Hi, we send walking robots and their handlers to trade fairs, open days and street events. Renting machines that we can't mend on site is costing us bookings, so I want our own: a full-size walking humanoid, 50 a year, built and repaired by our own workshop. It walks, turns, sidesteps, waves and wears our crew's zipped high-vis vest (size S, about 110 cm round the chest). It never has to grip anything, but each arm should carry 1 kg at its end, say a strapped-on sign.

It should read as an adult, so between 1.5 and 1.85 m standing, and pass an 80 cm doorway with its arms down. Two people lift it into the van, so 40 kg at most. The knees must fold to at least 120 degrees for the crate. Our chargers and spares are 48 V. I want 5.4 hours of running at an average of 150 W. Use is dry: halls and pavements, with dust but no rain. At set-up it hangs from our gantry on two M6 eye bolts to DIN 580.

A handler walks behind it and must be able to stop it with one slap. Every motor has to be dead within 3 seconds of that, whatever the computer is doing, but I'd rather it got low first than dropped at full height among visitors. On the road, a failed joint drive has to come out and a new one go in without soldering. Aim for €20,000 a robot in parts and shop time.

## Design

## What 40 kg on one leg asks of the joints

I size the legs at the 40 kg limit, with about 10 kg in each leg. The hips are 118 mm either side of the middle.

- **Hip roll:** on one leg it holds the trunk and the free leg, 9.81 × (20 × 0.118 + 10 × 0.236) = 46 N m.
- **Knee:** with the thigh leaning 14 degrees, the knee is 320 × sin 14° = 77 mm ahead of the hip. About 37 kg stands above it: 37 × 9.81 × 0.077 = 28 N m.
- **Ankle:** all the weight on the toe, 136 mm ahead of the ankle, takes 40 × 9.81 × 0.136 = 53 N m for a moment.
- **Shoulder:** 1 kg at a reach of 538 mm takes 5.3 N m, plus the arm's own weight.

## Twenty axes from two motors

Walking, turning and sidestepping need three axes at each hip, one at the knee and two at the ankle. Waving needs four in each arm. A moving neck or waist would add drives that no task calls for, so both are rigid.

The cost aim settles the gearing. Twenty strain-wave gearheads could eat most of €20,000, so every drive is planetary, and two motor sizes serve all axes. The leg drive's 1.4 N m motor through 20.25:1 at 94 % gives 26 N m, and 74 at peak. That suits hip yaw, which lifts no weight, and hip pitch, which needs about 15 N m to hold a straight leg level (5.2 kg at 0.3 m). It can't hold the hip's roll, so that drive gets 36:1 and gives 47 N m.

Each leg drive's output runs in a 40 × 65 × 10 crossed roller bearing, which at the hip also carries the joint. Weight on the toe, 234 mm ahead of the roll drive's bearing, tilts it with 40 × 9.81 × 0.234 = 92 N m and loads its 52 mm roller circle with 2 × 92 / 0.052 = 3.5 kN, against a static rating of 10.6.

## A knee with its motor up in the thigh

A leg drive on the knee's own axis gives 26 N m where 28 are needed, or turns at only 400 degrees a second with the hip roll's gears. It also puts a 116 mm flange on a knee that is otherwise 96 mm wide. A parallel rod from higher up also passes only 26 N m, and its force doubles at both ends of a 120-degree range.

A chain does better. From 21 teeth to 27 it gives 33 N m, 95 at peak, with the drive 181 mm above the knee. The pull is 26 / 0.032 = 810 N at rated torque and 2.3 kN at peak; the ANSI 35 chain breaks at 11 kN. Peaks must be rare, and chain and sprockets are wearing parts. An eccentric lifts the drive by up to 3 mm to take up slack, and a printed case shuts the chain in.

In a deep crouch the shin leans by up to 45 degrees, the ankle's limit, so the knee is 340 × sin 45° = 240 mm ahead of a load over the ankle. On two legs it then needs about 17 × 9.81 × 0.24 = 40 N m. The robot can pass through a deep crouch but can't rest in one under power.

## Ankles that pool two small drives

One small drive on each ankle axis would give 27 N m at peak, half of the 53. I put two in the shin, each with a 58 mm crank and a rod to the heel. Turned together they pitch the foot with 54 N m at peak; turned against each other they roll it with 29. Full weight on the foot's 49 mm edge needs 40 × 9.81 × 0.049 = 19. The heel pin is also 58 mm from the ankle, so the pitch ratio stays near 1:1.

## Arms without hands

Four small drives at 40:1 give 9 N m each, 25 at peak. With nothing to grip, the forearm is a 32 mm carbon tube with a 60 mm rubber ball. The shoulder-roll and elbow drives lie in printed barrels. Each is screwed to an aluminium plate that takes its heat and passes its torque to the nylon.

## Metal where it carries, nylon where it shows

At 50 a year nothing pays for moulds of the large covers. The skin is printed in PA12, mostly with 1.5 mm walls, in pieces that unscrew from the frame. The legs' main links are milled from 7075, and their pockets have corners of at least 4.2 mm for an 8 mm cutter. Most drive housings, covers and spacers are turned from 6061. The trunk is a box of 8 mm side plates between two decks, with a laser-cut brace across its open front. Soles are cut from rubber sheet.

Motors, gears, bearings, chain, rod ends, battery, computer, cameras and vest are bought.

## Battery, stop and hoist

A 48 V, 22.7 Ah pack holds 1,088 Wh: 1,088 / 150 = 7.3 h, or 5.8 h when worn to 80 %. It has four cells in parallel; three would hold 816 Wh, or 5.4 h, which the first 1 % of wear would miss. The pack feeds a power board with a breaker and a fuse for each limb, so that a short should take out one limb only.

The stop button sits at the back of the pelvis, 0.8 m above the floor. Each of its two contacts holds one of two switches in series. The computer learns of a stop at once and crouches; the switches open after 1.7 and 2.3 s regardless. Brakes would add a part to every joint, so there are none, and the robot folds when power goes. A blown fuse could drop it at full height among visitors, so each driver board must short its motor's windings when its supply fails; what keeps the short closed without power has to be worked out, and how slowly the legs then sink has to be tested. It can topple even so, and visitors must stay farther from its feet than it reaches up with a raised arm, 1.38 m to the shoulder and 0.57 on to the end of the fist: 1.95 m, plus any sign and the way it can walk in the 2.3 s before its drives are dead. The handler has to come closer to reach the button, so what keeps a backward fall off them must be worked out too. The model that follows still lacks the shorting and the second angle sensors named below, and both hold up its release.

Two posts rise through the skin beside the neck. Their 20 mm heads seat the eye bolts all round.

## Leads across the joints

Motor electronics in the trunk would send 48 phase wires through the joints, three for each of the 16 drives out on the limbs. Instead each drive has its own board, and one cable per limb carries 48 V and CAN from drive to drive. The legs' cable is 7 mm thick and should bend no tighter than 3.5 diameters, 24.5 mm. It gets 180 mm of free length across the knee, which I estimate keeps it at 29 mm when fully folded. In the legs a screwed keeper holds each plug in.

## Order of building and mending

The drives are built and calibrated on the bench. The trunk frame goes up on the pelvis plate, then the hip links. Each leg and arm is built as a unit and screwed on. Roll-drive housings, battery, skin and head follow, and the vest goes on last. Every drive has a keyed plug and is held by screws.

## Against the brief

- **Walking, turning, sidestepping and waving:** to be tested. The axes are there, and the torques to stand on one leg, but only just at hip roll (46 of 47 N m) and, for a moment on the toe, at the ankle (53 of 54 at peak). What swinging and landing add has to be worked out.
- **Height:** met, 1.68 m as it stands and 1.70 with straight legs.
- **Doorway:** met, under 600 mm over the cable loops on hanging arms.
- **Mass:** met on paper. The pieces add up to about 34 kg, to be weighed.
- **Knee fold:** met, 140 degrees.
- **48 V and 5.4 h at 150 W:** 48 V is met, but the 13 cells in series charge to 13 × 4.2 = 54.6 V, and the buyer must confirm that the chargers stop there. The hours are met on paper, even by a pack worn to 80 %: 1,088 × 0.8 / 150 = 5.8 h. That has to be timed with a worn pack.
- **1 kg on each arm:** to be tested. At full reach 3.7 N m of the rated torque remain for the arm itself, which is close.
- **Vest:** met. The chest is 296 by 200 mm, so less than 1 m round.
- **Eye bolts:** met, two M6 threads, each with 40 × 9.81 / 2 = 196 N. They are 120 mm apart and the head is over 140 mm wide, so the slings need a spreader bar.
- **Stop within 3 s:** 2.3 s by design, to be tested. So is how low it gets in the 1.7 s before the first switch opens. With the computer hung it doesn't crouch, and only the missing shorting could slow its fall.
- **Dry, dusty use:** dust is to be tested. The ball bearings are sealed and the gear rooms closed, but the covers are vented and won't keep rain out.
- **No soldering:** met, all 20 drives unplug. A knee drive also means opening the thigh and taking the chain off, and any new drive needs its zero set.
- **50 a year:** not shown. Nothing needs large moulds, but the shop hours for 50 × 20 = 1,000 drives a year have to be added up.
- **€20,000:** not costed, so parts and shop time must be priced before release. Planetary gears, two motor sizes and printed covers serve it.

Some weak spots remain. The angle sensors know only one turn of the rotor, so the robot must be switched on in its rest pose, within 3 degrees at the ankles and up to 9 at the hips. Outside it a hip can start 18 degrees out and the robot fall, so each drive needs a second angle sensor on its output, whose room and cost have to be worked out. The right elbow's lead may bend to 3.2 diameters, tighter than the legs' 3.5, so its bight must be laid wider and then cycled on the bench before harnesses are ordered. Side by side, the legs meet well before a hip has rolled inward by its full 20 degrees, so the controller stops it sooner. The driver boards read current high, by an estimated 26 % in the legs and 12 % in the small drives, which each drive's calibration on the bench takes out. Breaker trip values and connector pins need checking before boards are ordered.

design.py (build123d, millimetres) builds the pieces and their assembly, and ends with product, the parts list, where each made piece names the folder of its shop programs. Its other words: bodies: what moves as one, the first standing still; joins: how the copies of a body hold; joints: a tree, each at 0 in the pose drawn; flexible: thin and springy; loops: pins that close a linkage; couples: gears, screws, belts and cables; cables: drawn only; order: each copy with the way it comes from, and how far; show: about six seconds of the product at work; yearly: how many are made in a year; spec: the ratings, loads, sizes and flows of such a product; drives: what moves each axis; tools: tool points with their payload; balances: it walks, flies, swims or balances. Part 1 of 5:

FILE: design.py
"""Full-size walking humanoid: 20 driven axes, chain-driven knees, rod-driven ankles, ball fists.

It stands facing -y. Its pieces are drawn with x backward and z up, those of the limbs for the left side
about their joint, and "out" the distance outward from the limb's middle plane.
"""
import functools
import math

from build123d import *


# Skeleton
LEG_Y, THIGH, SHIN, ANKLE_Z = 118, 320, 340, 52
HIP_Z, ROLL_UP, ROLL_X, YAW_UP = 694, 102, 88, 118  # pitch axis; roll axis and its output face; yaw output face
SHOULDER_X, SHOULDER_Y, SHOULDER_Z = 42, 200, 1366
UPPER_ARM, FOREARM, TWIST_DOWN = 228, 310, 104
LEFT, RIGHT = -1, 1
HANDS = ((LEFT, "left"), (RIGHT, "right"))
HIP_YAW, HIP_PITCH, KNEE = -13, 14, 27
ARM_POSE = {LEFT: (-7, 3, 0, 20), RIGHT: (104, 69, -8, 77)}  # pitch, roll, twist, elbow

# Screws, fits
CAP_HEAD = {2: 3.8, 2.5: 4.5, 3: 5.5, 4: 7, 5: 8.5, 6: 10}  # ISO 4762
BUTTON_HEAD = {2.5: (4.7, 1.4), 3: (5.7, 1.65), 4: (7.6, 2.2), 5: (9.5, 2.75), 6: (10.5, 3.3)}  # ISO 7380
SUNK_HEAD = 2.24  # ISO 10642, times the thread
CLEAR = {2: 2.2, 2.5: 2.9, 3: 3.4, 4: 4.5, 5: 5.5, 6: 6.6}
THREAD_PITCH = {2: 0.4, 2.5: 0.45, 3: 0.5, 4: 0.7, 5: 0.8, 6: 1}
PRESS, SLIP, BOND, LEAD = 0.02, 0.04, 0.05, 0.4  # interference, play, glue gap, lead-in chamfer
DOWEL, DOWEL_HOLE = (4, 12), 7  # ISO 2338; depth of its blind hole

# Ball bearings: bore, outside, width, outside of the inner ring. One ring of each is pressed, the other slides
B684, B6800, B6804, B6806 = (4, 9, 4, 5.6), (10, 19, 5, 12.9), (20, 32, 7, 23.8), (30, 42, 7, 34.2)
ANKLE_BUSH, ROLL_BUSH, BUSH_FLANGE = (12, 14, 7, 20), (8, 10, 9.5, 15), 1  # flanged bushes: bore, outside, length, flange

# Leg drive along z, output up, bearing ring's face at z = 0
LD_OUT, LD_OUT_D, LD_OUT_PCD, LD_PILOT = 2, 48, 30, 16
LD_NOSE, LD_FLANGE, LD_PCD, LD_BODY = 86, 116, 106, 94
LD_RING_Z, LD_FLANGE_Z, LD_FLANGE_BACK, LD_BODY_Z = -3, -10, -15, -52.5
LD_RING_PCD, LD_COVER_PCD, LD_BOARD_PCD = 75, 89.4, 68
LD_ROLLER, LD_NIP = (40, 65, 10, 52), 0.15  # crossed roller bearing; both rings stand proud of their seats, so that retainer and output flange clamp them
LD_GEAR_D, LD_GEAR_Z, LD_INPUT_D, LD_INPUT_Z = 76, -25, 60, -30.5  # the ring gear's two steps
LD_RING_TEETH, LD_MODULES, LD_SUN_TEETH, ROLL_SUN_TEETH = 84, (0.6, 0.8), 24, 12  # the hip's roll has a smaller sun in its second stage
LD_ORING, LD_ORING_Z, LD_GLAND, LD_SEAL = (46, 1.5), -1.2, (48.6, 2), (18, 24, 3)  # output's O-ring, its bore and groove width; input's lip seal
LD_MOTOR = dict(outside=85, stack=13, length=24, gap=63, bore=51, rim=2.2, slots=18, poles=20)
LD_STACK_Z, LD_BEARING_Z, LD_MAGNET_Z, LD_BOARD_Z, LD_BACK = -45, -48.5, -51.5, -54, -64
LD_BOARD_D, LD_COVER_D, LD_RIM, TRUNNION_RIM, TRUNNION_SKIRT = 78, 84, 1.5, 3.5, (97, 6)
LD_SEAT_D, LD_SEAT_FLATS, LD_SUN_BORE, LD_SUN_FLAT = 16, 12, 8, 3.3  # hub and sun are driven by flats
LD_PIN_D, LD_PIN_PCD = 3, 71.6  # the ring gear's four pins
LD_MAGNET, LD_GROOVE, LD_GROOVES = (2, 10, 3), (88, 3), range(-43, -15, 4)  # cooling grooves: root, width; their places
# Ratio, rated and peak torque, speed: from 1.4 and 3.9 N m, 2400 rpm and 94 % through the gears. The roll drive's current is limited to the same peak
LD_GEARING, ROLL_GEARING = (20.25, 26, 74, 710), (36, 47, 74, 400)

# Small drive along z, output up, mounting face at z = 0
SD_D, SD_NOSE, SD_PCD, SD_TIE_PCD = 58, 40, 50, 54
SD_OUT, SD_OUT_D, SD_OUT_PCD, SD_WALL = 5, 35, 27, 3.5
SD_MOTOR = dict(outside=50, stack=8, length=16, gap=35, bore=26, rim=1.6, slots=18, poles=20)
SD_GEAR_Z, SD_STACK_Z, SD_BEARING_Z, SD_BOARD_Z, SD_BACK = -20, -33, -42, -47.5, -55.5
SD_BOARD_D, SD_POCKET, SD_COVER_D, SD_FLANGE = 57.8, 50, 49, 1.5  # the tie screws clamp the board's rim between housing and cover
SD_SUN_BORE, SD_SUN_FLAT, SD_SET_SCREW, SD_SET_Z = 5, 2, (3, 8), -27.3  # the gearbox's input shaft; ISO 4026 screw on its flat
SD_WAIST = (52.4, -22.5, -32.5)  # diameter and ends
SD_MAGNET, LAMP_D, LAMP_AT = (2, 6, 3), 3, (17, 11.5)
# From 0.25 and 0.7 N m, 4000 rpm and 90 % through the gears. The ankle drives' current is limited to the gearbox's peak
SD_GEARING, ANKLE_GEARING = (40, 9, 25, 600), (60, 13.5, 27, 400)

# Each drive's socket for 48 V and CAN, an XT30PW (2+2), and its plug
BOARD_T, SOCKET, SOCKET_DEEP, PLUG, PLUG_NECK = 1.6, (14.5, 15, 5), 5, (13, 15, 7), 4.5
LEG_PLUG_BODY, LEG_PLUG_NECK = (17, 18, 10), 9.5  # the legs' plugs are moulded larger, for their cable
BOOT_D, BOOT_X, BOOT_END = 10, 11.5, -11.5  # under an ankle drive's plug
OUTLET_Z, OUTLET_DROOP, OUTLET_LEAN = -6, 20, 15  # the lead leaves the boot backward, slanting down and toward the shin
LEG_CABLE, ARM_CABLE, ELBOW_LEAD = 7, 4.5, 3.5  # over the sheath; at the elbow over a braid
KEEPER_HALF, KEEPER_WALL, KEEPER_PLAY, LD_NOTCH = 14.5, 1.5, 0.25, 7  # the strap that holds a leg's plug in
LD_KEEPER_SEAT, KEEPER_FOOT = 4, LD_NOTCH - BOARD_T - KEEPER_PLAY  # over the board
LD_MOUTH, SD_MOUTH = 39.5, 25  # from the drive's axis
# Its pins from the middle of its mouth, with their holes: power 5 apart, the signal pair beside them, two anchors
SOCKET_PINS = [(-13.1, 0.5, 1.9), (-13.1, -4.5, 1.9), (-12.1, 4.8, 0.9), (-14.1, 4.8, 0.9), (-3.1, 7.5, 1), (-3.1, -7.5, 1)]

# Hip
RING_R, RING_T, RING_SINK = 60, 7, 2  # the plates that take a leg drive by its flange
BRACKET_T, BRACKET_BLEND = 9, 12  # the roll bracket's ring, and the radius by which its ribs run out into it
HUB_D, HUB_SKIRT_D, HUB_BOTTOM, HUB_FLOOR = 100, 92, 78, 112
LD_ACCESS = 14  # a driver's way to the output flange's middle screw
YOKE_OUT, YOKE_NECK = 27, 36
HOOD_R, HOOD_W, HOOD_SCREWS = 58, 49, (135, 225)  # the hood over the pitch drive's front; its screws pass through the drive's flange
YOKE_SCREWS, YOKE_DOWELS = [(x, z) for x in (-27, 27) for z in (86, 103)], [(-27, 94.5), (27, 94.5)]

# Thigh
OUTER_IN, OUTER_OUT, INNER_IN, INNER_OUT = 38, 44, -29, -34  # the two plates' faces
HIP_BOSS_D, HIP_BOSS_OUT, HIP_BEARING_OUT, HIP_HUB_D = 78, -64, -38, 47
KNEE_BOSS_R, KNEE_BOSS_OUT, KNEE_BLEND, KNEE_R = 63, LD_BODY_Z, (74, 92.5), 36  # the boss that the knee drive lies in; it runs out into the plate between two radii
TRAY_WALL, TRAY_FLOOR, TRAY_LAND, TRAY_STEPS, HEAD_SINK = 2, 2, 4.5, (82, 88), 1.5  # the boss is hollow, with a land for the drive's flange and steps under the blend
THIGH_BOW = (443, -158, 507.5)  # centre and radius of the thigh's front
THIGH_FRONT = [(-38, -52, 15), THIGH_BOW, (0, -THIGH, KNEE_R)]
SPACERS, SPACER_D = [(-44, -76), (23, -68), (-51.5, -224)], 12
THIGH_POST_FOOT, THIGH_POST_RELIEF = (20, 16), (13, 0.5)  # the upper two are posts, whose wide foot bears on its rim: they bring the chain's pull back to the knee drive
COVER_TABS, COVER_PLAY = [(-54, -92), (-51, -244)], 0.5
TIE_HOLES, SHIN_TIE_HOLE = [(-34, -54), (-43, -238)], (-24, -60)  # for cable ties
ROD_ROOM, ROD_ROOM_OUT = [(37, -181), (67, -200), (82, -138), (52, -141)], -40  # room for the rod end's swing when the knee is folded, cut square through the wall
HEAD_ROOM_ENDS, HEAD_ROOM_D, HEAD_ROOM = [(19, -212), (34, -269)], 18, 1.5  # room for the outer rod's screw head when the knee is folded
VENT_AT, VENT_HOLE, VENT_STEP = (0, -112), 4.5, 7.5
CHAIN_PITCH, CHAIN_ROLLER, CHAIN_PLATE, CHAIN_INSIDE, CHAIN_WIDTH = 9.525, 5.08, 9, 4.77, 12.4  # ISO 606 06C (ANSI 35), over its pins; a rivet link closes it, with no clip
CHAIN_LINKS, DRIVE_TEETH, KNEE_TEETH, TOOTH_W, CHAIN_OUT = 62, 21, 27, 4.3, 8.5
CHAIN_SPAN = CHAIN_PITCH / 4 * ((free := CHAIN_LINKS - (DRIVE_TEETH + KNEE_TEETH) / 2) + math.sqrt(free ** 2 - 2 * ((KNEE_TEETH - DRIVE_TEETH) / math.pi) ** 2))
KNEE_DRIVE_Z = CHAIN_SPAN - THIGH
CAM_D, CAM_L, CAM_FLATS, CAM_THROW = 14, 27, 12, 1.5  # the tensioner lifts the drive by up to 3, which is 1.7 % of the span
KNEE_LAND, KNEE_FOLD = KNEE_BOSS_OUT + TRAY_LAND, 140  # where the knee drive's flange lies; the knee's range
CAM_AT = (0, KNEE_DRIVE_Z - (LD_FLANGE + CAM_D) / 2 + CAM_THROW)
GUARD_HALF, GUARD_GAP, GUARD_WALL, GUARD_PLAY = 8.2, 1.2, 1.2, 0.6  # the chain's case: half its width, room over the links, wall, room to the shin
GUARD_POSTS, THIGH_POCKET = [(-6, -243), (-6, -275)], 2.5
THIGH_CLIP, CLIP_SLANT = (13, -201), 30  # the clip's screw, on the knee drive's boss; it aims the lead forward, so that it folds in a wide bow
CLIP_PAD_D, CLIP_PAD_OUT = 12, KNEE_BOSS_OUT - 2
KNEE_BEARINGS, KNEE_CAP_D, KNEE_BORE, KNEE_PCD = (-36, 35), 40, 14, 35  # the bearings' inner faces
KNEE_PILOT, KNEE_SLEEVE_D, KNEE_SLEEVE_SEAT = (26, 3), 23.5, 2  # the sprocket's spigot in the shin; both sleeves are let in

# Shin, ankle, foot
SHIN_HALF, SHIN_HEAD_OUT, FORK_HALF, FORK_TOP = 18, CHAIN_OUT - GUARD_HALF - GUARD_PLAY, 11, 42
SHIN_WALL, SHIN_NECK = 2, 3  # rim and web; the same under the knee
KNEE_HUB_D, SHIN_RECESS_D, SHIN_RECESS = 43, 47, -9.5  # the knee sprocket's hub, and the floor that its screws sit on
ANKLE_DRIVES = [((-8, -107), 1), ((-4, -175), -1)]  # axis in the shin; crank outside or inside
CRANK, CRANK_T, CRANK_BOSS, HEEL_ANGLE, ROD_OUT = 58, 4, 3, 20, 30
HEEL = (CRANK * math.cos(math.radians(HEEL_ANGLE)), CRANK * math.sin(math.radians(HEEL_ANGLE)))
ROD_D, ROD_ENTERS = 6, 9  # into ISO 12240-4 rod ends
SOLE_T, FOOT_T, POST_HALF, POST_T = 4, 6, 9, 9
FOOT_TOP = SOLE_T + FOOT_T - ANKLE_Z
POST_FRONT, POST_REAR = -26, 46  # the faces between which the cross rolls
POST_EYE_HALF, POST_EYE_Z = 7.5, -14  # the front post is narrower where it rolls inside the shin's fork
ANKLE_AXLE_D, END_PLAY, ROLL_LET_IN = 10, 0.1, 5.5  # the roll screws' shoulders are let into the cross
FOOT_SIDE = [(-136, 24, 4), (-112, 48, 4), (-78, 49, 4), (-36, 27, 12), (12, 24, 12), (44, 38, 4), (72, 30, 4)]
KEEL_SCREWS, TOE_HOLES = [(-30, 0), (10, 0), (54, 0)], [(x, y) for x in (-108, -94, -80) for y in (-36, 36)]
JUNCTION_Z, JUNCTION_X = (-276, -222), 24
JUNCTION_LEAD = (JUNCTION_X + LEG_CABLE / 2 - 0.2, 8)  # the box squeezes each lead against the shin

# Arm
BARREL_D, BARREL_BORE, CHEEK_T, CAP_T, CAP_BOSS = 66, 58.4, 5, 4.5, 0.4
BARREL_FLOAT = 0.8  # the drive's bearing locates a barrel; its far pivot slides this much each way, for a print that is 0.3 long or short
CAP_FLANGE, CAP_LUG, CAP_SCREW_Z, CAP_SCREW_SEAT = 1.5, (8.6, 9.5), 7, BARREL_D / 2 - 0.2  # lugs: width and height
BARREL_SKIRT, BARREL_KEY = (61.2, 12), 12  # the drive's plate is bonded and keyed into the nylon
SHOULDER_W, ELBOW_W, CHEEK_EDGE, DISC_EDGE = 93, 78, 1.5, 1  # over the forks' cheeks; chamfers at shoulder and elbow
GATE_ANGLES, GATE_Z, GATE_SCREWS, GATE_T = (-58, 58), -60, (-24, 24), 5  # where the cable enters and leaves the upper arm
GATE_SLANT = 22  # of the cable in its notch, to either side
ELBOW_SOCKET = 65  # ahead of the top when the arm is straight, so that it swings evenly under the fork
BIGHT_ROOM_ENDS, BIGHT_ROOM_D = [(0, -11), (0, 11)], 32  # room in the elbow fork's base for the lead's bight
FORK_BASE, FORK_BASE_T = 44, 6  # from the roll axis to the pitch drive's output face; the base's thickness
UPPER_D, UPPER_BORE, SLEEVE_D, SLEEVE_END = 64, 56, 62, 176
TUBE_D, TUBE_BORE, TUBE_TOP, FIST_D, FIST_SEAT = 32, 29, 40, 60, 12
PIVOT = (6, 6, 4, 5, 11, 2.5)  # shoulder, its length, thread, its length, head, its height

# Trunk's frame
PELVIS_BACK, PELVIS_T = 100, 9
PELVIS_POCKETS = [[(50, -13), (70, -13), (70, 13), (50, 13)], [(50, -55), (93, -55), (68, -29), (50, -20)], [(50, 20), (68, 29), (91, 53), (74, 70), (63, 70), (63, 39), (50, 39)]]
WAIST_Z, WAIST_T, YOKE_Z, YOKE_T = 900, 6, 1328, 8
SIDE_IN, SIDE_T, SIDE_FRONT, SIDE_BACK = 68, 8, -16, 100
SIDE_Y = SIDE_IN + SIDE_T / 2
DECK_SCREWS = [(x, y) for x in (-8, 36, 80) for y in (-SIDE_Y, SIDE_Y)]
PELVIS_SCREWS = [(PELVIS_BACK - PELVIS_T / 2, y) for y in (-54, -20, 20, 54)]
GUSSET_T, GUSSET_TOP, GUSSET_BACK = 8, [(-6, 0), (60, 0)], [(0, 805), (0, 880)]
BATTERY, BATTERY_EAR = (78, 134, 210), 4  # 13S4P of 21700 cells; it stands on two rubber pads, and four ears hold it there
BATTERY_PAD, PAD_AT = (64, 6, 3), (60, 63.5)
EAR_SLEEVE = (7, 11, 1)  # outside, flange and its thickness: the screw's pull goes through the sleeve, not the plastic
BATTERY_X, BATTERY_Z, BATTERY_KEY_Z, EAR_ROWS = SIDE_BACK - BATTERY[0] / 2, WAIST_Z + WAIST_T + BATTERY_PAD[2], 946, (918, 1056)
BATTERY_SCREWS = [(y, z) for y in (-SIDE_Y, SIDE_Y) for z in EAR_ROWS]
TRUNK_CLIP = (52, 916)
BRACE_T, BRACE_W, BRACE_ROWS = 3, 8, (922, 1056, 1192, 1310)  # the crosses that tie the sides' front edges together
BRACE_SCREWS = [(y, z) for y in (-SIDE_Y, SIDE_Y) for z in BRACE_ROWS]
BULKHEAD_X, BULKHEAD_T, BULKHEAD_Z = 42, 8, (1170, 1314)
BULKHEAD_SCREWS = [(BULKHEAD_X, 1192), (BULKHEAD_X, 1306)]
COMPUTER, COMPUTER_Z, VESA = (40, 112, 112), 1252, 75
POWER_BOARD, POWER_Z, POWER_HOLES = (128, 112), 1226, [(x, y) for x in (-59, 59) for y in (-51, 51)]
# Power board's plugs: place and height
BATTERY_PLUG, COMPUTER_PLUG, BUS_PLUG, STOP_PLUG, BRAKE_PLUG = (-50, 41, 15), (-56, 16, 10), (0, -50, 7), (44, 31, 7), (5, -40, 10)
LEG_PLUG, ARM_PLUG, LEG_CAN, ARM_CAN = (46, -40, 15), (23, -40, 10), (46, -50, 7), (25, -50, 7)
IMU, IMU_AT, IMU_SPAN = (24, 36, 12), (-4, 36), 28
CAMERA, CAMERA_SPAN, CHEST_CAMERA, FACE_CAMERA = (25, 90, 25), 45, (-30, 1386), (-22, 1582)
NECK_X, POST_D, POST_BORE, POST_TOP, POST_PCD = 68, 30, 27, 1590, 44
POST_SCREWS, POST_PAD, SOCKET_FOOT = (1557, 1567), 5, 1550
HOIST_AT, HOIST_D, HOIST_L, HOIST_HEAD = [(50, -60), (50, 60)], 14, 103, (20, 16)  # its head is as wide as the collar of a DIN 580 M6 eye bolt
RESISTOR, RESISTOR_Z, RESISTOR_HOLES = (50, 16, 16, 29, 2), 1299, [(-19.85, -10.7), (19.85, 10.7)]  # body, width over its feet, their thickness

# Skin. Rows: height, front, back, half width, fullness (2 an ellipse, 4 nearly square)
WALL, SEAM, SEAM_X, SEAM_Z = 1.5, 0.6, 50, 1176
TRUNK_ROWS = ((896, -44, 122, 108, 3.4), (980, -44, 122, 108, 3.4), (1080, -50, 126, 116, 3.4), (1180, -60, 134, 132, 3.4),
              (1270, -62, 138, 144, 3.4), (1340, -52, 134, 148, 3.2), (1385, -36, 126, 146, 2.9), (1405, -22, 120, 122, 2.6),
              (1422, -4, 114, 78, 2.3), (1440, 16, 109, 48, 2.1), (1462, 31, 105, 35, 2), (1495, 36, 102, 32, 2), (1548, 36, 102, 32, 2))
HEAD_ROWS = ((1467, -21, -11, 5, 2), (1473, -35, 8, 21, 2), (1492, -48, 54, 43, 2.1), (1522, -55, 102, 59, 2.2), (1550, -58, 121, 66, 2.2),
             (1580, -57, 128, 70, 2.2), (1612, -53, 130, 71, 2.2), (1645, -38, 118, 62, 2.1), (1666, -15, 94, 44, 2), (1677, 12, 65, 22, 2),
             (1680, 33, 45, 5, 2))
COLLAR_SEAM, PANEL_GROOVE = [(57, 1358, 12), (70, 1394, 20), (120, 1450)], (1.2, 0.5)
# The jaw frame sweeps from the chin round the nape: its upper and lower edge from the side, how far it stands out, and the lower edge's round
JAW_SEAM, JAW_EDGE = [(-8, 1460), (8, 1560, 62), (66, 1584, 70), (150, 1584)], [(1, 1460), (4, 1498, 50), (37, 1544, 48), (150, 1544)]
JAW_RISE, JAW_ROUND, NECK_HOLE, SHELF_T = 2.5, 4, 72, 4
EYE_SLOT = (84, 13)
FACE_DENT = [(-80, 1530), (-42, 1553, 14), (-35, 1569, 3), (-51, 1569, 1.8), (-51, 1573, 1.8), (-42, 1574, 1), (-49, 1599, 12), (-80, 1622)]  # the scoop, a ridge, and the hollow under the brow
VISOR_SCREWS, CHIN_SCREW = [(101, -37), (101, 37)], (0, 1486)  # from under the nape and from behind the chin
VISOR_SEAT, CHIN_SEAT = JAW_SEAM[-1][1] - 3, -0.5  # of these screws' heads
ARM_LEAD, GROMMET_Y = (SEAM_X, YOKE_Z - 30), 144  # on the seam, so that either shell comes off and leaves the harness
SHELL_SCREWS = {"belly": (950, 1140), "chest": (1212, 1274)}
ROLL_Z = HIP_Z + ROLL_UP
POD_R, POD_BACK, POD_SHOULDER, POD_CROWN = 60, 174, 34, 6  # the domed housing over each roll drive
POD_SCREWS, POD_NOTCH, POD_VENTS = [(0, side * LD_PCD / 2) for side in (LEFT, RIGHT)], 34, (42, 54, 66)  # through the drive's flange; for the plug; from the inner side
RUMP_BACK, RUMP_HALF, RUMP_SCREWS = 164, 33, [(0, ROLL_Z + z) for z in (-22, 22)]  # the cable duct between them

# Vest. A place on it is an angle from the zip, negative to the left, and a height
VEST_ROWS = ((830, -160, 176, 186, 2.5), (890, -152, 172, 182, 2.5), (950, -136, 166, 174, 2.5), (1030, -110, 158, 164, 2.6), (1100, -95, 152, 158, 2.7), (1180, -84, 148, 156, 2.9),
             (1270, -72, 146, 154, 3.4), (1336, -60, 141, 152, 3.2), (1383, -43, 132, 149, 2.9), (1404, -25, 123, 124, 2.6),
             (1421, -6, 116, 80, 2.3), (1430, 2, 114, 64, 2.2))
# Folds: where each starts, its angle at the hem, how far it stands out there
VEST_FOLDS = [((-99, 1170), -52, 22, 9), ((-119, 1170), -70, -13, 11), ((-20, 1180), -38, -9, 9), ((32, 1270), 34, -25, 17), ((86, 1170), 66, 12, 10), ((112, 1150), 114, -8, 8),
              ((-124, 1260), -132, 18, 10), ((-150, 1300), -158, -12, 8), ((176, 1280), 182, 8, 8), ((150, 1300), 154, -13, 9)]
VEST_SWAY = (1370, 15)
VEST_FRONT = [(16, 853), (7, 864), (4, 885), (3, 910), (0.3, 938), (0.3, 1190), (13, 1284), (29, 1362), (43, 1402), (66, 1420)]  # either front's edge; they part below the zip
VEST_HEM = [(16, 853), (40, 854), (75, 866), (100, 872), (135, 882), (180, 878), (228, 882), (256, 871), (278, 860), (293, 853), (308, 860), (329, 851), (344, 853)]
VEST_NAPE = [(66, 1420), (100, 1422), (140, 1414), (180, 1406), (220, 1414), (260, 1422), (294, 1420)]
ARMHOLE = [(114, 1240), (114, 1330), (114, 1372), (105, 1395), (90, 1401), (76, 1394), (68, 1366), (72, 1326), (81, 1290), (82, 1237), (77, 1171), (76, 1125), (84, 1101), (100, 1092),
           (112, 1110), (114, 1160), (114, 1240)]
# Reflective tapes: the upper edge of each band, round from the right of the zip, and both edges of a brace
CHEST_BAND = [(3, 1129), (45, 1120), (95, 1086), (135, 1110), (180, 1120), (225, 1110), (255, 1078), (277, 1088), (309, 1116), (330, 1124), (357, 1129)]
WAIST_BAND = [(3, 984), (30, 980), (70, 972), (120, 986), (240, 986), (279, 980), (292, 956), (315, 967), (334, 982), (357, 984)]
BRACE_FRONTS = {LEFT: [(50, 1118, 69, 1101), (50, 1236, 71, 1236), (48, 1328, 66, 1326), (47, 1368, 64, 1366), (58, 1398, 72, 1396)],
                RIGHT: [(44, 1120, 63, 1108), (38, 1236, 58, 1236), (35, 1328, 54, 1326), (38, 1368, 55, 1366), (53, 1398, 68, 1396)]}
BRACE_BACK = [(90, 1413, 90, 1404), (122, 1399, 108, 1397), (134, 1372, 118, 1372), (139, 1300, 119, 1300), (141, 1114, 120, 1103)]
# Pockets: corners from the upper inner one round by the upper outer one, and how full each is
POUCH, POUCH_FLAP = ([(27, 1046), (73, 1020), (66, 878), (27, 908)], 13), [(24, 1072), (76, 1040), (72, 994), (21, 1024)]
PHONE_POUCH, PHONE_FLAP = ([(16, 1240), (33, 1240), (33, 1160), (15, 1160)], 6), [(15, 1258), (34, 1258), (34, 1206), (14, 1212)]
CARD_POCKET = [(12, 1223), (48, 1214), (48, 1142), (12, 1151)]
VEST_T, TAPE_T, TAPE_W, BINDING, BELLOWS, ZIP, ZIP_W = 1.5, 0.8, 47, 5, 5, (938, 1190), 15


# Features
SIDE_VIEW = Plane.XZ  # x and z of a left limb; its normal points outward
CUT, KEEP = Mode.SUBTRACT, Mode.INTERSECT


def ring_of(d, count, start=0, about=(0, 0)):
    """Points on a bolt circle."""
    turns = [math.radians(start + 360 * k / count) for k in range(count)]
    return [(about[0] + d / 2 * math.cos(t), about[1] + d / 2 * math.sin(t)) for t in turns]


def both_sides(half):
    """An outline from its half on one side of the first axis."""
    return [*half, *((p[0], -p[1], *p[2:]) for p in reversed(half))]


def both_hands(half):
    """An outline from its half on one side of the second axis."""
    return [*half, *((-p[0], *p[1:]) for p in reversed(half))]


def closed(corners):
    """The face within corners that are points, or arcs as three points, joined by lines."""
    edges = [Edge.make_three_point_arc(*c) for c in corners if len(c) == 3]
    edges += [Edge.make_line(a[-1], b[0]) for a, b in zip(corners, corners[1:] + corners[:1]) if (a[-1] - b[0]).length > 1e-6]
    return Face(Wire(edges))


def outline(points, radius=0):
    """A polygon with round corners; a third number is that corner's own radius."""
    corners = []
    for before, p, after in zip(points[-1:] + points[:-1], points, points[1:] + points[:1]):
        at, r = Vector(p[:2]), p[2] if len(p) > 2 else radius
        a, b = (Vector(before[:2]) - at).normalized(), (Vector(after[:2]) - at).normalized()
        half = math.acos(a.dot(b)) / 2
        reach = r / math.tan(half)
        corners.append([at + a * reach, at + (a + b).normalized() * (r / math.sin(half) - r), at + b * reach] if r else [at])
    return closed(corners)


def belt(circles):
    """The outline that a belt takes anticlockwise round circles (x, y, radius); a negative radius presses it in."""
    runs = []
    for a, b in zip(circles, circles[1:] + circles[:1]):
        runs.append(math.atan2(b[1] - a[1], b[0] - a[0]) - math.acos((a[2] - b[2]) / math.dist(a[:2], b[:2])))
    corners = []
    for (x, y, r), come, go in zip(circles, runs[-1:] + runs[:-1], runs):
        wrap = (go - come) % math.tau if r > 0 else -((come - go) % math.tau)
        corners.append([Vector(x + r * math.cos(come + wrap * f), y + r * math.sin(come + wrap * f)) for f in ((0, 0.5, 1) if r else (0,))])
    return closed(corners)


def oblong(u0, u1, v0, v1, radius=0):
    return outline([(u0, v0), (u1, v0), (u1, v1), (u0, v1)], radius)


def disc(at, d):
    return Face(Wire.make_circle(d / 2, Plane((*at, 0))))


def slot(a, b, width):
    return belt([(*a, width / 2), (*b, width / 2)])


def bent_slot(d, middle, span, width, about=(0, 0)):
    """A slot along a circle, over span degrees between its ends' centres."""
    def at(r, angle):
        return Vector(about) + Vector(r, 0).rotate(Axis.Z, angle)
    turns = (middle - span / 2, middle, middle + span / 2)
    outer, inner = [at((d + width) / 2, t) for t in turns], [at((d - width) / 2, t) for t in turns[::-1]]
    tips = [at(d / 2, t) + Vector(0, way * width / 2).rotate(Axis.Z, t) for t, way in ((turns[2], 1), (turns[0], -1))]
    return closed([outer, [outer[2], tips[0], inner[0]], inner, [inner[2], tips[1], outer[0]]])


def bays(face, wall, keep, corner=4.2):
    """Pockets with round corners that fill a face up to its wall, and spare the lands (start, end, width) in keep."""
    room = Face(face.outer_wire().offset_2d(-wall - corner))
    for a, b, width in keep:
        room -= slot(a, b, width + 2 * corner) if a != b else disc(a, width + 2 * corner)
    return [Face(f.outer_wire().offset_2d(corner)) for f in room.faces() if f.area > 4]


def slab(sketch, start, end, plane=Plane.XY, mode=Mode.ADD):
    """Extrudes a sketch, or several, between two heights over a plane."""
    faces = [plane.offset(start) * face for face in (sketch if isinstance(sketch, list) else [sketch])]
    extrude(faces, amount=abs(end - start), dir=plane.z_dir * math.copysign(1, end - start), mode=mode)


def bosses(points, d, start, end, plane=Plane.XY, mode=Mode.ADD):
    with Locations(*[plane.location * Pos(u, v, (start + end) / 2) for u, v in points]):
        Cylinder(d / 2, abs(end - start), mode=mode)


def holes(points, d, start, end, plane=Plane.XY):
    bosses(points, d, start, end, plane, CUT)


def sunk_holes(points, thread, face, end, plane=Plane.XY):
    """Holes for ISO 10642 screws whose heads lie flush at face."""
    holes(points, CLEAR[thread], face, end, plane)
    with Locations(*[plane.location * Pos(u, v, face) * Rot(X=180 * (end < face)) for u, v in points]):
        Cone(SUNK_HEAD * thread / 2, thread / 2, (SUNK_HEAD - 1) * thread / 2, align=(Align.CENTER, Align.CENTER, Align.MIN), mode=CUT)


def radial(angle, z=0):
    """A plane through the z axis whose normal points outward at that angle."""
    return Plane((0, 0, z), x_dir=(0, 0, 1), z_dir=Vector(1, 0, 0).rotate(Axis.Z, angle))


def turned(profile, plane=Plane.XY, mode=Mode.ADD):
    """Revolves a section of (diameter, height) about the plane's normal; a third number chamfers that corner."""
    spots, points = [Vector(p[0] / 2, 0, p[1]) for p in profile], []
    for k, (p, at) in enumerate(zip(profile, spots)):
        points += [at + (spots[(k + way) % len(spots)] - at).normalized() * p[2] for way in (-1, 1)] if len(p) > 2 else [at]
    revolve(plane * Face(Wire.make_polygon(points)), Axis(plane.origin, plane.z_dir), mode=mode)


def tube(bore, outside, length, start=0):
    with BuildPart() as part:
        turned([(bore, start), (outside, start), (outside, start + length), (bore, start + length)])
    return part.part


def other_hand(part):
    with BuildPart() as twin:
        mirror(part, about=Plane.XZ)
    return twin.part


CENTRE = [(0, 0)]
LD_OUT_SCREWS, LD_DOWEL, LD_CASE_SCREWS = ring_of(LD_OUT_PCD, 6, 30), ring_of(LD_OUT_PCD, 1), ring_of(LD_PCD, 8, 22.5)
LD_RING_SCREWS, LD_COVER_SCREWS, LD_BOARD_SCREWS = ring_of(LD_RING_PCD, 6), ring_of(LD_COVER_PCD, 6, 30), ring_of(LD_BOARD_PCD, 2, 90)
LD_PINS = ring_of(LD_PIN_PCD, 4, 45)
LD_KEEPER_SCREWS, SD_KEEPER_SCREWS = both_sides(ring_of(LD_COVER_PCD, 1, 14)), both_sides(ring_of(SD_TIE_PCD, 1, 24))
LD_LEADS, SD_LEADS = [(-32.6, 12.8), (-35, 0), (-32.6, -12.8)], [(-19.2, y) for y in (9.6, 0, -9.6)]
LD_PROBE, SD_PROBE = [(-25.5, 24), (-24, 25.5)], [(-11, 16), (-9.3, 17)]  # the leads of the winding's thermistor
SD_OUT_SCREWS, SD_CASE_SCREWS, SD_TIE_SCREWS = ring_of(SD_OUT_PCD, 6), ring_of(SD_PCD, 4, 45), ring_of(SD_TIE_PCD, 3, 60)


# Sculpted bodies
def smooth(rows, count):
    """Rows at even steps, on curves that pass through the given ones and never overshoot them."""
    steps = [math.hypot(b[0] - a[0], max(abs(v - u) for u, v in zip(a[1:4], b[1:4]))) for a, b in zip(rows, rows[1:])]
    rates = [[(v - u) / h for u, v in zip(a, b)] for a, b, h in zip(rows, rows[1:], steps)]
    slopes = [rates[0], *([2 * p * q / (p + q) if p * q > 0 else 0 for p, q in zip(a, b)] for a, b in zip(rates, rates[1:])), rates[-1]]
    out = []
    for i in range(count):
        s, k = i * sum(steps) / (count - 1), 0
        while k < len(steps) - 1 and s > steps[k]:
            s, k = s - steps[k], k + 1
        t, h = s / steps[k], steps[k]
        out.append([(1 + 2 * t) * (1 - t) ** 2 * a + t * (1 - t) ** 2 * h * p + t * t * (3 - 2 * t) * b + t * t * (t - 1) * h * q
                    for a, b, p, q in zip(rows[k], rows[k + 1], slopes[k], slopes[k + 1])])
    return out


def row_at(fine, z):
    a, b = next(((a, b) for a, b in zip(fine, fine[1:]) if z <= b[0]), fine[-2:])
    f = min(max((z - a[0]) / (b[0] - a[0]), 0), 1)
    return [z, *(u + (v - u) * f for u, v in zip(a[1:], b[1:]))]


def hoop(z, front, back, half, fullness):
    """One row as a closed curve that starts at the back."""
    points = []
    for k in range(24):
        c, s = math.cos(k * math.tau / 24), math.sin(k * math.tau / 24)
        r = (abs(c) ** fullness + abs(s) ** fullness) ** (-1 / fullness)
        points.append(Vector((front + back) / 2 + (back - front) / 2 * r * c, half * r * s, z))
    return Wire([Edge.make_spline(points, periodic=True, parameters=list(range(25)))])


@functools.cache
def sculpted(rows, wall=0, domed=False):
    """The solid through the rows; with a wall, the room within it (a negative wall grows it)."""
    fine, sections = smooth(rows, 400), smooth(rows, 30 if domed else 44)
    if wall:
        low, high, end = rows[0][0], rows[-1][0], wall + 0.3 if domed else -0.2 * wall
        way, ball = math.copysign(1, wall), [(abs(wall) * math.sin(k * math.pi / 48), abs(wall) * math.cos(k * math.pi / 48)) for k in range(-24, 25)]
        heights, sections = [low + end + (r[0] - low) * (1 - 2 * end / (high - low)) for r in sections], []
        for z in heights:
            near = [(row_at(fine, z + up), reach) for up, reach in ball]
            sections.append([z, *(side * min(side * r[i] - reach for r, reach in near) for i, side in ((1, -way), (2, way), (3, way))), row_at(fine, z)[4]])
    return Solid.make_loft([hoop(*r) for r in sections])


# Units as sold, from their data sheets
HEX_M = 3  # both threads, major diameter
HEX_PITCH = 0.5  # thread pitch
HEX_L = 8  # length of the hexagon, the height that it gives
HEX_STUD = 6  # stud length
HEX_AF = 5.5  # width across flats
HEX_DEPTH = 6  # female thread depth


def make_hex_standoff():
    up, down = (Align.CENTER, Align.CENTER, Align.MIN), (Align.CENTER, Align.CENTER, Align.MAX)
    with BuildPart() as standoff:
        Cylinder(0.59 * HEX_AF, HEX_L, align=up)
        chamfer(standoff.edges().filter_by(GeomType.CIRCLE), 0.08 * HEX_AF)  # turned ends, which cut the hexagon's corners
        with BuildSketch():
            RegularPolygon(HEX_AF / 2, 6, major_radius=False, rotation=30)
        extrude(amount=HEX_L, mode=Mode.INTERSECT)
        with Locations((0, 0, HEX_L)):
            Cylinder(HEX_M / 2, HEX_DEPTH, align=down, mode=Mode.SUBTRACT)  # female thread, at its major diameter
        Cylinder(HEX_M / 2 - 0.65 * HEX_PITCH, 1.5 * HEX_PITCH, align=down)  # undercut
        with Locations((0, 0, -1.5 * HEX_PITCH)):
            Cylinder(HEX_M / 2, HEX_STUD - 1.5 * HEX_PITCH, align=down)  # stud
        chamfer(standoff.edges().group_by(Axis.Z)[0], 0.6 * HEX_PITCH)
    return standoff.part


ROLLER_D = 40  # bore
ROLLER_OD = 65  # outer diameter
ROLLER_B = 10  # width
ROLLER_PITCH = 52.0  # rollers' circle
ROLLER_ROLLER = 3.8  # roller diameter, about
ROLLER_SEAM = 65  # diameter at which the split shows


def make_roller_outer_ring():
    p, h, c = ROLLER_PITCH / 2, ROLLER_ROLLER * 0.707, ROLLER_B / 2
    with BuildPart() as ring:
        with BuildSketch(Plane.XZ):
            with BuildLine():  # the V is the rollers' track
                Polyline((p + 0.25, 0), (ROLLER_OD / 2, 0), (ROLLER_OD / 2, ROLLER_B), (p + 0.25, ROLLER_B), (p + 0.25, c + h), (p + 0.25 + h, c), (p + 0.25, c - h), close=True)
            make_face()
        revolve(axis=Axis.Z)
        chamfer(ring.edges().filter_by(GeomType.CIRCLE).group_by(SortBy.RADIUS)[-1], ROLLER_B * 0.05)
        with BuildSketch(Plane.XZ):  # the seam, if this is the split ring
            with Locations((ROLLER_SEAM / 2, c)):
                Rectangle(0.8, ROLLER_B * 0.04)
        revolve(axis=Axis.Z, mode=Mode.SUBTRACT)
    return ring.part


def make_roller_inner_ring():
    p, h, c = ROLLER_PITCH / 2, ROLLER_ROLLER * 0.707, ROLLER_B / 2
    with BuildPart() as ring:
        with BuildSketch(Plane.XZ):
            with BuildLine():  # the row of crossed rollers is drawn as one ridge on this ring
                Polyline((ROLLER_D / 2, 0), (p - 0.25, 0), (p - 0.25, c - h), (p, c - h), (p + h, c), (p, c + h), (p - 0.25, c + h), (p - 0.25, ROLLER_B), (ROLLER_D / 2, ROLLER_B), close=True)
            make_face()
        revolve(axis=Axis.Z)
        chamfer(ring.edges().filter_by(GeomType.CIRCLE).group_by(SortBy.RADIUS)[0], ROLLER_B * 0.05)
        with BuildSketch(Plane.XZ):  # the seam, if this is the split ring
            with Locations((ROLLER_SEAM / 2, c)):
                Rectangle(0.8, ROLLER_B * 0.04)
        revolve(axis=Axis.Z, mode=Mode.SUBTRACT)
    return ring.part


ROLL_D = 8  # shoulder diameter, h8
ROLL_L = 16  # shoulder length, +0.25 / 0
ROLL_M = 6  # thread, major diameter
ROLL_PITCH = 1  # thread pitch
ROLL_B = 11  # thread length below the shoulder, neck included
ROLL_NECK = 4.58  # neck diameter between thread and shoulder
ROLL_NECKW = 2.6  # neck length, without thread
ROLL_RELIEF = 2  # grinding relief under the head, where the shoulder doesn't guide
ROLL_HEAD = 13  # head diameter
ROLL_K = 5.5  # head height
ROLL_HEX = 4  # hexagon socket, across flats
ROLL_SOCKET = 3.3  # socket depth


def make_roll_screw():
    down = (Align.CENTER, Align.CENTER, Align.MAX)
    with BuildPart() as screw:
        with Locations((0, 0, ROLL_L + ROLL_K)):
            Cylinder(ROLL_HEAD / 2, ROLL_K, align=down)
        chamfer(screw.edges().group_by(Axis.Z)[-1], 0.04 * ROLL_HEAD)
        with BuildSketch(Plane.XY.offset(ROLL_L + ROLL_K)):
            RegularPolygon(ROLL_HEX / 2, 6, major_radius=False)
        extrude(amount=-ROLL_SOCKET, mode=Mode.SUBTRACT)
        with Locations((0, 0, ROLL_L)):
            Cylinder(0.47 * ROLL_D, ROLL_RELIEF, align=down)
        with Locations((0, 0, ROLL_L - ROLL_RELIEF)):
            Cylinder(ROLL_D / 2, ROLL_L - ROLL_RELIEF, align=down)  # the ground shoulder
        chamfer(screw.edges().group_by(Axis.Z)[0], 0.03 * ROLL_D)
        Cylinder(ROLL_NECK / 2, ROLL_NECKW, align=down)
        with Locations((0, 0, -ROLL_NECKW)):
            Cylinder(ROLL_M / 2, ROLL_B - ROLL_NECKW, align=down)  # the thread, at its major diameter
        chamfer(screw.edges().group_by(Axis.Z)[0], 0.6 * ROLL_PITCH)
    return screw.part


ROD_END_D = 6  # bore in the ball (H7)
ROD_END_TH = 6  # thread
ROD_END_B = 9  # ball width
ROD_END_C = 6.75  # eye width
ROD_END_HEAD = 18  # eye diameter
ROD_END_BALL = 12.7  # ball diameter
ROD_END_H = 30  # ball's centre to the end of the shank
ROD_END_TL = 12  # thread length
ROD_END_NECK = 10  # shank diameter
ROD_END_AF = 11  # hexagon across flats
ROD_END_HEX = 5  # hexagon length
HEEL_END_B, HEEL_END_HEAD, HEEL_END_BALL = 12, 20, 15  # at the heel a wider ball, which tilts 23 degrees with the foot's roll


def rod_end_body(head, ball):
    with BuildPart() as body:
        with Locations(Location((0, 0, 0), (90, 0, 0))):
            Cylinder(head / 2, ROD_END_C)
        fillet(body.edges().filter_by(GeomType.CIRCLE), ROD_END_C * 0.15)
        with Locations((0, 0, -ROD_END_H)):
            Cylinder(ROD_END_NECK / 2, ROD_END_H - ball / 4 - head / 4, align=(Align.CENTER, Align.CENTER, Align.MIN))
        with BuildSketch(Plane.XY.offset(-ROD_END_H)):
            RegularPolygon(ROD_END_AF / 2, 6, major_radius=False)
        extrude(amount=ROD_END_HEX)
        with Locations((0, 0, -ROD_END_H)):
            Cylinder(ROD_END_TH / 2, ROD_END_TL, align=(Align.CENTER, Align.CENTER, Align.MIN), mode=Mode.SUBTRACT)  # tapped
        with Locations(Location((0, ROD_END_C / 2, 0), (90, 0, 0)), Location((0, -ROD_END_C / 2, 0), (90, 0, 0))):
            Cylinder(ball * 0.35 + head * 0.15, ROD_END_C * 0.1, mode=Mode.SUBTRACT)  # the race lies a little below the eye's faces
        Sphere(ball / 2 + 0.03, mode=Mode.SUBTRACT)
    return body.part


def rod_end_ball(d, wide):
    with BuildPart() as ball:
        Sphere(d / 2)
        Box(d, wide, d, mode=Mode.INTERSECT)
        with Locations(Location((0, 0, 0), (90, 0, 0))):
            Cylinder(ROD_END_D / 2, wide, mode=Mode.SUBTRACT)
    return ball.part


def make_rod_end_body():
    return rod_end_body(ROD_END_HEAD, ROD_END_BALL)


def make_rod_end_ball():
    return rod_end_ball(ROD_END_BALL, ROD_END_B)


def make_heel_rod_end_body():
    return rod_end_body(HEEL_END_HEAD, HEEL_END_BALL)


def make_heel_rod_end_ball():
    return rod_end_ball(HEEL_END_BALL, HEEL_END_B)


STOP_D = 16  # threaded body in the hole
STOP_COLLAR = 20  # collar diameter
STOP_COLLAR_H = 5  # collar height
STOP_HEAD = 30  # mushroom head diameter
STOP_HEAD_H = 14  # head height
STOP_RISE = 27  # head's top above the panel, without a key
STOP_TRAVEL = 4  # travel to the latch
STOP_KEY_D = 0  # lock barrel in the head, 0 for twist release
STOP_PANEL = 2  # panel thickness that it is drawn for
STOP_MAX_PANEL = 3.5  # thickest panel
STOP_NUT = 20  # fixing ring diameter
STOP_NUT_H = 4  # fixing ring height
STOP_DEEP = 28  # depth behind the panel's front, without solder tabs
STOP_BLOCK_W = 8.8  # width of one contact block
STOP_BLOCK_L = 17.8  # length of the contact blocks
STOP_BLOCKS = 2  # contact blocks side by side
STOP_SCREW = 0  # head of a terminal screw, turned from behind (0: solder tabs)
STOP_TERM_W = 2.8  # solder tab's width (0: screw terminals)
STOP_TERM_T = 0.5  # solder tab's thickness
STOP_TERM_L = 6  # solder tab's length

def make_stop_body():
    with BuildPart() as body:
        Cylinder(STOP_COLLAR / 2, STOP_COLLAR_H, align=(Align.CENTER, Align.CENTER, Align.MIN))
        fillet(body.edges().group_by(Axis.Z)[-1], 1.2)
        Cylinder(STOP_D / 2, STOP_MAX_PANEL + STOP_NUT_H + 2, rotation=(180, 0, 0), align=(Align.CENTER, Align.CENTER, Align.MIN))
        with Locations((0, 0, STOP_COLLAR_H)):
            Cylinder(0.41 * STOP_D + 0.15, 2 * STOP_TRAVEL + 2, mode=Mode.SUBTRACT)  # the head's stem slides here
    return body.part


def make_stop_head():
    with BuildPart() as head:
        with Locations((0, 0, STOP_RISE - STOP_HEAD_H / 2)):
            Cylinder(STOP_HEAD / 2, STOP_HEAD_H)
        fillet(head.edges().group_by(Axis.Z)[-1], 0.5 * STOP_HEAD_H)
        fillet(head.edges().group_by(Axis.Z)[0], 1.5)
        with Locations((0, 0, STOP_COLLAR_H - 0.8)):
            Cylinder(0.41 * STOP_D, STOP_RISE - STOP_COLLAR_H - 2, align=(Align.CENTER, Align.CENTER, Align.MIN))
        if STOP_KEY_D:
            with Locations((0, 0, STOP_RISE - 1)):
                Cylinder(STOP_KEY_D / 2, 5, align=(Align.CENTER, Align.CENTER, Align.MIN))
            with Locations((0, 0, STOP_RISE + 4)):
                Box(2, 0.55 * STOP_KEY_D, 6, mode=Mode.SUBTRACT)  # keyway
        else:
            with BuildSketch(Plane.XY.offset(STOP_RISE)):  # arrows that show the way to turn
                for a in (0, 120, 240):
                    SlotArc(CenterArc((0, 0), 0.19 * STOP_HEAD, a, 60), 0.035 * STOP_HEAD)
                    with Locations(Location((0.19 * STOP_HEAD * math.cos(math.radians(a)), 0.19 * STOP_HEAD * math.sin(math.radians(a)), 0), (0, 0, a + 30))):
                        RegularPolygon(0.07 * STOP_HEAD, 3)
            extrude(amount=-0.7, mode=Mode.SUBTRACT)
    return head.part


def make_stop_nut():
    with BuildPart() as nut:
        with Locations((0, 0, -STOP_PANEL - STOP_NUT_H / 2)):
            Cylinder(STOP_NUT / 2, STOP_NUT_H)
            with PolarLocations(STOP_NUT / 2, 12):
                Cylinder(0.05 * STOP_NUT, STOP_NUT_H, mode=Mode.SUBTRACT)
            Cylinder(STOP_D / 2, STOP_NUT_H, mode=Mode.SUBTRACT)
    return nut.part


def make_stop_contacts():
    top = -STOP_MAX_PANEL - STOP_NUT_H - 2
    with BuildPart() as contacts:
        with Locations((0, 0, top - 3)):
            Box(STOP_COLLAR, STOP_COLLAR, 6)  # coupling on the body's end
        fillet(contacts.edges().filter_by(Axis.Z), 2)
        with Locations((0, 0, (top - 6 - STOP_DEEP) / 2)):
            with GridLocations(STOP_BLOCK_W, 0, STOP_BLOCKS, 1):
                Box(STOP_BLOCK_W - 0.3, STOP_BLOCK_L, STOP_DEEP + top - 6)
        if STOP_SCREW:
            with GridLocations(STOP_BLOCK_W, STOP_BLOCK_L, STOP_BLOCKS, 2):
                with Locations((0, 0, 8 - STOP_DEEP)):
                    Box(4.5, 12, 4.5, mode=Mode.SUBTRACT)  # the wire goes in at the block's end
            with GridLocations(STOP_BLOCK_W, STOP_BLOCK_L - 10, STOP_BLOCKS, 2):
                with Locations((0, 0, -STOP_DEEP)):
                    Cylinder(STOP_SCREW / 2 + 0.5, 6, mode=Mode.SUBTRACT)
                with Locations((0, 0, 2.2 - STOP_DEEP)):
                    Cylinder(STOP_SCREW / 2, 2.4)  # terminal screw, sunk
                with Locations((0, 0, 1 - STOP_DEEP)):
                    Box(STOP_SCREW, 1, 1.6, mode=Mode.SUBTRACT)
        else:
            with Locations((0, 0, -STOP_DEEP - STOP_TERM_L / 2)):
                with GridLocations(STOP_BLOCK_W, STOP_BLOCK_L - 1.6 * STOP_TERM_W, STOP_BLOCKS, 2):
                    Box(STOP_TERM_W, STOP_TERM_T, STOP_TERM_L)
    return contacts.part


GROMMET_HOLE = 14  # hole in the panel
GROMMET_T = 1.5  # panel thickness
GROMMET_BORE = 10  # bore, for the cable
GROMMET_OD = 18  # flange diameter
GROMMET_F = 2  # flange thickness, each side
GROMMET_H = 5.5  # height over all
GROMMET_SKIN = 0  # skin that closes the bore at the outer face, 0 if open


def make_grommet():
    with BuildPart() as grommet:
        with Locations((0, 0, GROMMET_F / 2), (0, 0, -GROMMET_T - GROMMET_F / 2)):
            Cylinder(GROMMET_OD / 2, GROMMET_F)
        fillet(grommet.edges(), 0.4 * GROMMET_F)
        with Locations((0, 0, -GROMMET_T / 2)):
            Cylinder(GROMMET_HOLE / 2, GROMMET_T)  # the groove that the panel sits in
        with Locations((0, 0, GROMMET_F - GROMMET_SKIN)):
            Cylinder(GROMMET_BORE / 2, GROMMET_H - GROMMET_SKIN, align=(Align.CENTER, Align.CENTER, Align.MAX), mode=Mode.SUBTRACT)
        rims = grommet.edges().filter_by(GeomType.CIRCLE).filter_by(lambda e: abs(e.radius - GROMMET_BORE / 2) < 0.01).sort_by(Axis.Z)
        fillet(rims[:1] if GROMMET_SKIN else rims, 0.2 * GROMMET_F)
    return grommet.part


CLIP_D = 7  # diameter of the cable, pipe or hose that it holds
CLIP_W = 12  # width of the steel band
CLIP_T = 0.8  # thickness of the band
CLIP_LINER = 1.5  # thickness of the rubber under the band
CLIP_BEND = 1.5  # inner radius of the upper leg's bend
CLIP_HOLE = 5.3  # screw hole
CLIP_HX = 12  # from the bundle's axis to the screw
CLIP_END = 18  # from the bundle's axis to the legs' end
CLIP_RUN = 4.36  # straight rubber on the lower leg
CLIP_ARC = 278  # how far the rubber goes round the loop
CLIP_WIDE = 14.4  # width over the rubber


def make_clip_band():
    r, b = CLIP_D / 2 + CLIP_LINER + CLIP_T / 2, CLIP_BEND + CLIP_T / 2  # to the middle of the band: the loop, the upper leg's bend
    zl, zu = r + CLIP_T / 2, 1.5 * CLIP_T + 0.2
    fall = math.asin((zl - zu - b) / (r + b))
    xb = (r + b) * math.cos(fall)
    deg = math.degrees(fall)
    with BuildPart() as band:
        with BuildLine(Plane.XZ) as path:
            Line((CLIP_END, CLIP_T / 2), (0, CLIP_T / 2))
            CenterArc((0, zl), r, -90, -270 - deg)
            CenterArc((xb, zu + b), b, 180 - deg, 90 + deg)
            Line((xb, zu), (CLIP_END, zu))
        with BuildSketch(Plane(origin=(CLIP_END, 0, CLIP_T / 2), x_dir=(0, 1, 0), z_dir=(-1, 0, 0))):
            Rectangle(CLIP_W, CLIP_T)
        sweep(path=path.line)
        with Locations((CLIP_HX, 0)):
            Cylinder(CLIP_HOLE / 2, 10, mode=Mode.SUBTRACT)
        fillet(band.edges().filter_by(Axis.Z).group_by(Axis.X)[-1], 0.4 * CLIP_W)  # the legs' rounded ends
    return band.part


def make_clip_liner():
    r = CLIP_D / 2 + CLIP_LINER  # the band's inside
    zl = r + CLIP_T
    with BuildPart() as liner:
        with BuildSketch(Plane.YZ) as channel:  # a channel that grips the band's edges
            with Locations((0, (CLIP_T + CLIP_LINER - 0.8) / 2)):
                Rectangle(CLIP_WIDE, CLIP_T + CLIP_LINER + 0.8)
            with Locations((0, CLIP_T / 2)):
                Rectangle(CLIP_W + 0.1, CLIP_T + 0.1, mode=Mode.SUBTRACT)
            with Locations((0, -0.5)):
                Rectangle(CLIP_W - 4, 1.2, mode=Mode.SUBTRACT)
        extrude(amount=CLIP_RUN)
        revolve(channel.sketch, axis=Axis((0, 0, zl), (0, 1, 0)), revolution_arc=CLIP_ARC)
        split(bisect_by=Plane.XY)  # the screw presses the lips flat on the face below
    return liner.part


# Standard parts
def key_socket(across, top, depth):
    slab(outline(ring_of(across / math.cos(math.pi / 6), 6)), top - depth, top, mode=CUT)


def make_cap_screw(d, length):
    with BuildPart() as screw:
        turned([(0, -length), (d, -length), (d, 0), (CAP_HEAD[d], 0), (CAP_HEAD[d], d), (0, d)])
        key_socket(0.8 * d, d, 0.55 * d)
    return screw.part


def make_button_screw(d, length):
    head, height = BUTTON_HEAD[d]
    with BuildPart() as screw:
        turned([(0, -length), (d, -length), (d, 0), (head, 0), (0.9 * head, 0.4 * height), (0.5 * head, height), (0, height)])
        key_socket(0.65 * d, height, 0.6 * height)
    return screw.part


def make_sunk_screw(d, length):
    with BuildPart() as screw:
        turned([(0, -length), (d, -length), (d, (1 - SUNK_HEAD) * d / 2), (SUNK_HEAD * d, 0), (0, 0)])
        key_socket(0.63 * d, 0, 0.4 * d)
    return screw.part


def make_set_screw(d, length):
    with BuildPart() as screw:
        turned([(0, -length), (d, -length, d / 6), (d, 0, 0.3), (0, 0)])
        key_socket(d / 2, 0, 2)
    return screw.part


def make_tapping_screw(d, length):
    with BuildPart() as screw:
        turned([(0, -length), (0.6, -length), (d, 0.8 * d - length), (d, 0), (5.5, 0), (5.5, 1.4), (3.6, 2.4), (0, 2.4)])
        key_socket(2, 2.4, 1.3)
    return screw.part


def make_pivot_screw():
    d, length, thread, thread_length, head, height = PIVOT
    with BuildPart() as screw:
        turned([(0, -length - thread_length), (thread, -length - thread_length), (thread, -length), (d - SLIP, -length), (d - SLIP, 0), (head, 0), (head, height, LEAD), (0, height)])
        key_socket(d / 2, height, 0.7 * height)
    return screw.part


def make_pivot_bush():
    return tube(PIVOT[0], PIVOT[0] + 2, 4)


def flanged_bush(bore, outside, length, flange):
    """Its flange stands on z = 0."""
    up = (Align.CENTER, Align.CENTER, Align.MIN)
    with BuildPart() as bush:
        with Locations((0, 0, BUSH_FLANGE - length)):
            Cylinder(outside / 2, length, align=up)
        chamfer(bush.edges().filter_by(GeomType.CIRCLE).sort_by(Axis.Z)[0], 0.6, 0.6 * math.tan(math.radians(20)), reference=bush.faces().filter_by(GeomType.CYLINDER)[0])
        Cylinder(flange / 2, BUSH_FLANGE, align=up)
        Cylinder(bore / 2, 3 * length, mode=CUT)
        fillet(bush.edges().filter_by(GeomType.CIRCLE).group_by(Axis.Z)[-1].sort_by(SortBy.RADIUS)[0], 0.9 * BUSH_FLANGE)  # the bend
        with Locations((0, -flange / 2, 0)):
            Box(0.1 + 0.008 * outside, flange, 3 * length, mode=CUT)  # the joint
    return bush.part


def make_roll_bush():
    return flanged_bush(*ROLL_BUSH)


def make_ankle_bush():
    return flanged_bush(*ANKLE_BUSH)


def make_output_seal():
    with BuildPart() as ring:
        Torus(sum(LD_ORING) / 2, LD_ORING[1] / 2)
    return ring.part


def make_input_seal():
    bore, outside, width = LD_SEAL
    with BuildPart() as seal:  # its lip toward the grease
        turned([(bore + 1, 0), (outside, 0), (outside, width, 0.3), (outside - 2, width), (outside - 2, 1), (bore + 2, 1), (bore + 1, width - 0.4), (bore - 0.3, width - 0.7)])
    return seal.part


def make_inner_ring(bearing):
    return tube(bearing[0], bearing[3], bearing[2])


def make_outer_ring(bearing):
    bore, outside, width, inner = bearing
    lip = outside - inner + bore
    with BuildPart() as ring:  # with balls and seals, which lie below the faces
        turned([(inner + 0.2, 0.3), (lip, 0.3), (lip, 0), (outside, 0), (outside, width), (lip, width), (lip, width - 0.3), (inner + 0.2, width - 0.3)])
    return ring.part


def make_dowel():
    return tube(0, *DOWEL)


def make_lock_nut():
    with BuildPart() as nut:
        slab(outline(ring_of(10 / math.cos(math.pi / 6), 6)), 0, 3)
        holes(CENTRE, ROD_D, 0, 3)
    return nut.part


def stator(outside, stack, length, gap, rim, slots, **_):
    over = (length - stack) / 2
    with BuildPart() as part:
        turned([(gap, 0), (outside, 0), (outside, stack), (gap, stack)])
        inner, outer = gap / 2 + 0.8, outside / 2 - rim - 0.5
        with BuildSketch(Plane.XY.offset(-over)):
            with PolarLocations((inner + outer) / 2, slots):
                Rectangle(outer - inner, 0.85 * math.tau * inner / slots)  # a coil round each tooth
        extrude(amount=length)
    return part.part


def magnet_ring(stack, gap, bore, **_):
    return tube(bore, gap - 1.2, stack)


def make_drive_socket():
    long, wide, high = SOCKET
    with BuildPart() as socket:
        slab(oblong(-long, 0, -wide / 2, wide / 2), 0, high)
        slab(socket_mouth(), -SOCKET_DEEP, 0, Plane.YZ, CUT)
        for x, y, hole in SOCKET_PINS:
            bosses([(x, y)], hole - 0.3, -BOARD_T - 0.8, 1)
    return socket.part


def socket_mouth(play=0):
    """Keyed by two cut corners."""
    half, top, wall = SOCKET[1] / 2, SOCKET[2], 0.7 + play
    return outline(both_hands([(half - wall, wall), (half - wall, top - 2), (half - 2, top - wall)]))


def socket_holes(mouth):
    for x, y, hole in SOCKET_PINS:
        holes([(mouth + x, y)], hole, 0, BOARD_T)


def moulded_plug(body, neck):
    """Moulded on the harness. The cable that comes and the one that goes on are spliced in it, so that the socket bears only its own drive's current."""
    (long, wide, high), middle = body, SOCKET[2] / 2
    with BuildPart() as plug:
        slab(socket_mouth(BOND), 0.3 - SOCKET_DEEP, 0, Plane.YZ)
        slab(oblong(-SOCKET[1] / 2, SOCKET[1] / 2, 0.2, SOCKET[2]), 0, neck, Plane.YZ)
        slab(oblong(-wide / 2, wide / 2, middle - high / 2, middle + high / 2, 1), neck, long, Plane.YZ)
    return plug.part


def make_drive_plug():
    return moulded_plug(PLUG, PLUG_NECK)


def make_leg_plug():
    return moulded_plug(LEG_PLUG_BODY, LEG_PLUG_NECK)


def make_ankle_plug():
    """An angled leg plug: its boot turns the lead to the calf box aside."""
    with BuildPart() as plug:
        add(make_leg_plug())
        bosses([(BOOT_X, 0)], BOOT_D, BOOT_END, SOCKET[2] / 2)
    return plug.part


def plug_keeper(mouth, points, thread, foot, head, clear):
    """Hooked over both cables behind the plug and screwed to the drive, whose housing then takes their pull. Heights are over the board."""
    (long, wide, high), middle = LEG_PLUG_BODY, SOCKET[2] / 2
    start, end, half, top = mouth + LEG_PLUG_NECK - KEEPER_PLAY, mouth + long, wide / 2 + KEEPER_PLAY, middle + high / 2 + KEEPER_PLAY
    with BuildPart() as keeper:
        slab(outline(both_sides([(mouth - 3, KEEPER_HALF), (start, KEEPER_HALF, 4), (end, half + KEEPER_WALL)])), foot, KEEPER_FOOT)
        slab(oblong(-half - KEEPER_WALL, half + KEEPER_WALL, middle - high / 2, top + KEEPER_WALL, 1), start, end + 2, Plane.YZ)
        slab(oblong(0, end, -SOCKET[1] / 2 - KEEPER_PLAY, SOCKET[1] / 2 + KEEPER_PLAY) + oblong(start, end, -half, half), -high, top, mode=CUT)
        slab([slot((side * wide / 4, -high), (side * wide / 4, middle), LEG_CABLE + KEEPER_PLAY) for side in (LEFT, RIGHT)], end, end + 2, Plane.YZ, CUT)
        holes(CENTRE, clear, -high, top)
        holes(points, thread + 0.4, foot, top)
        holes(points, CAP_HEAD[thread] + 0.5, head, top)
    return keeper.part
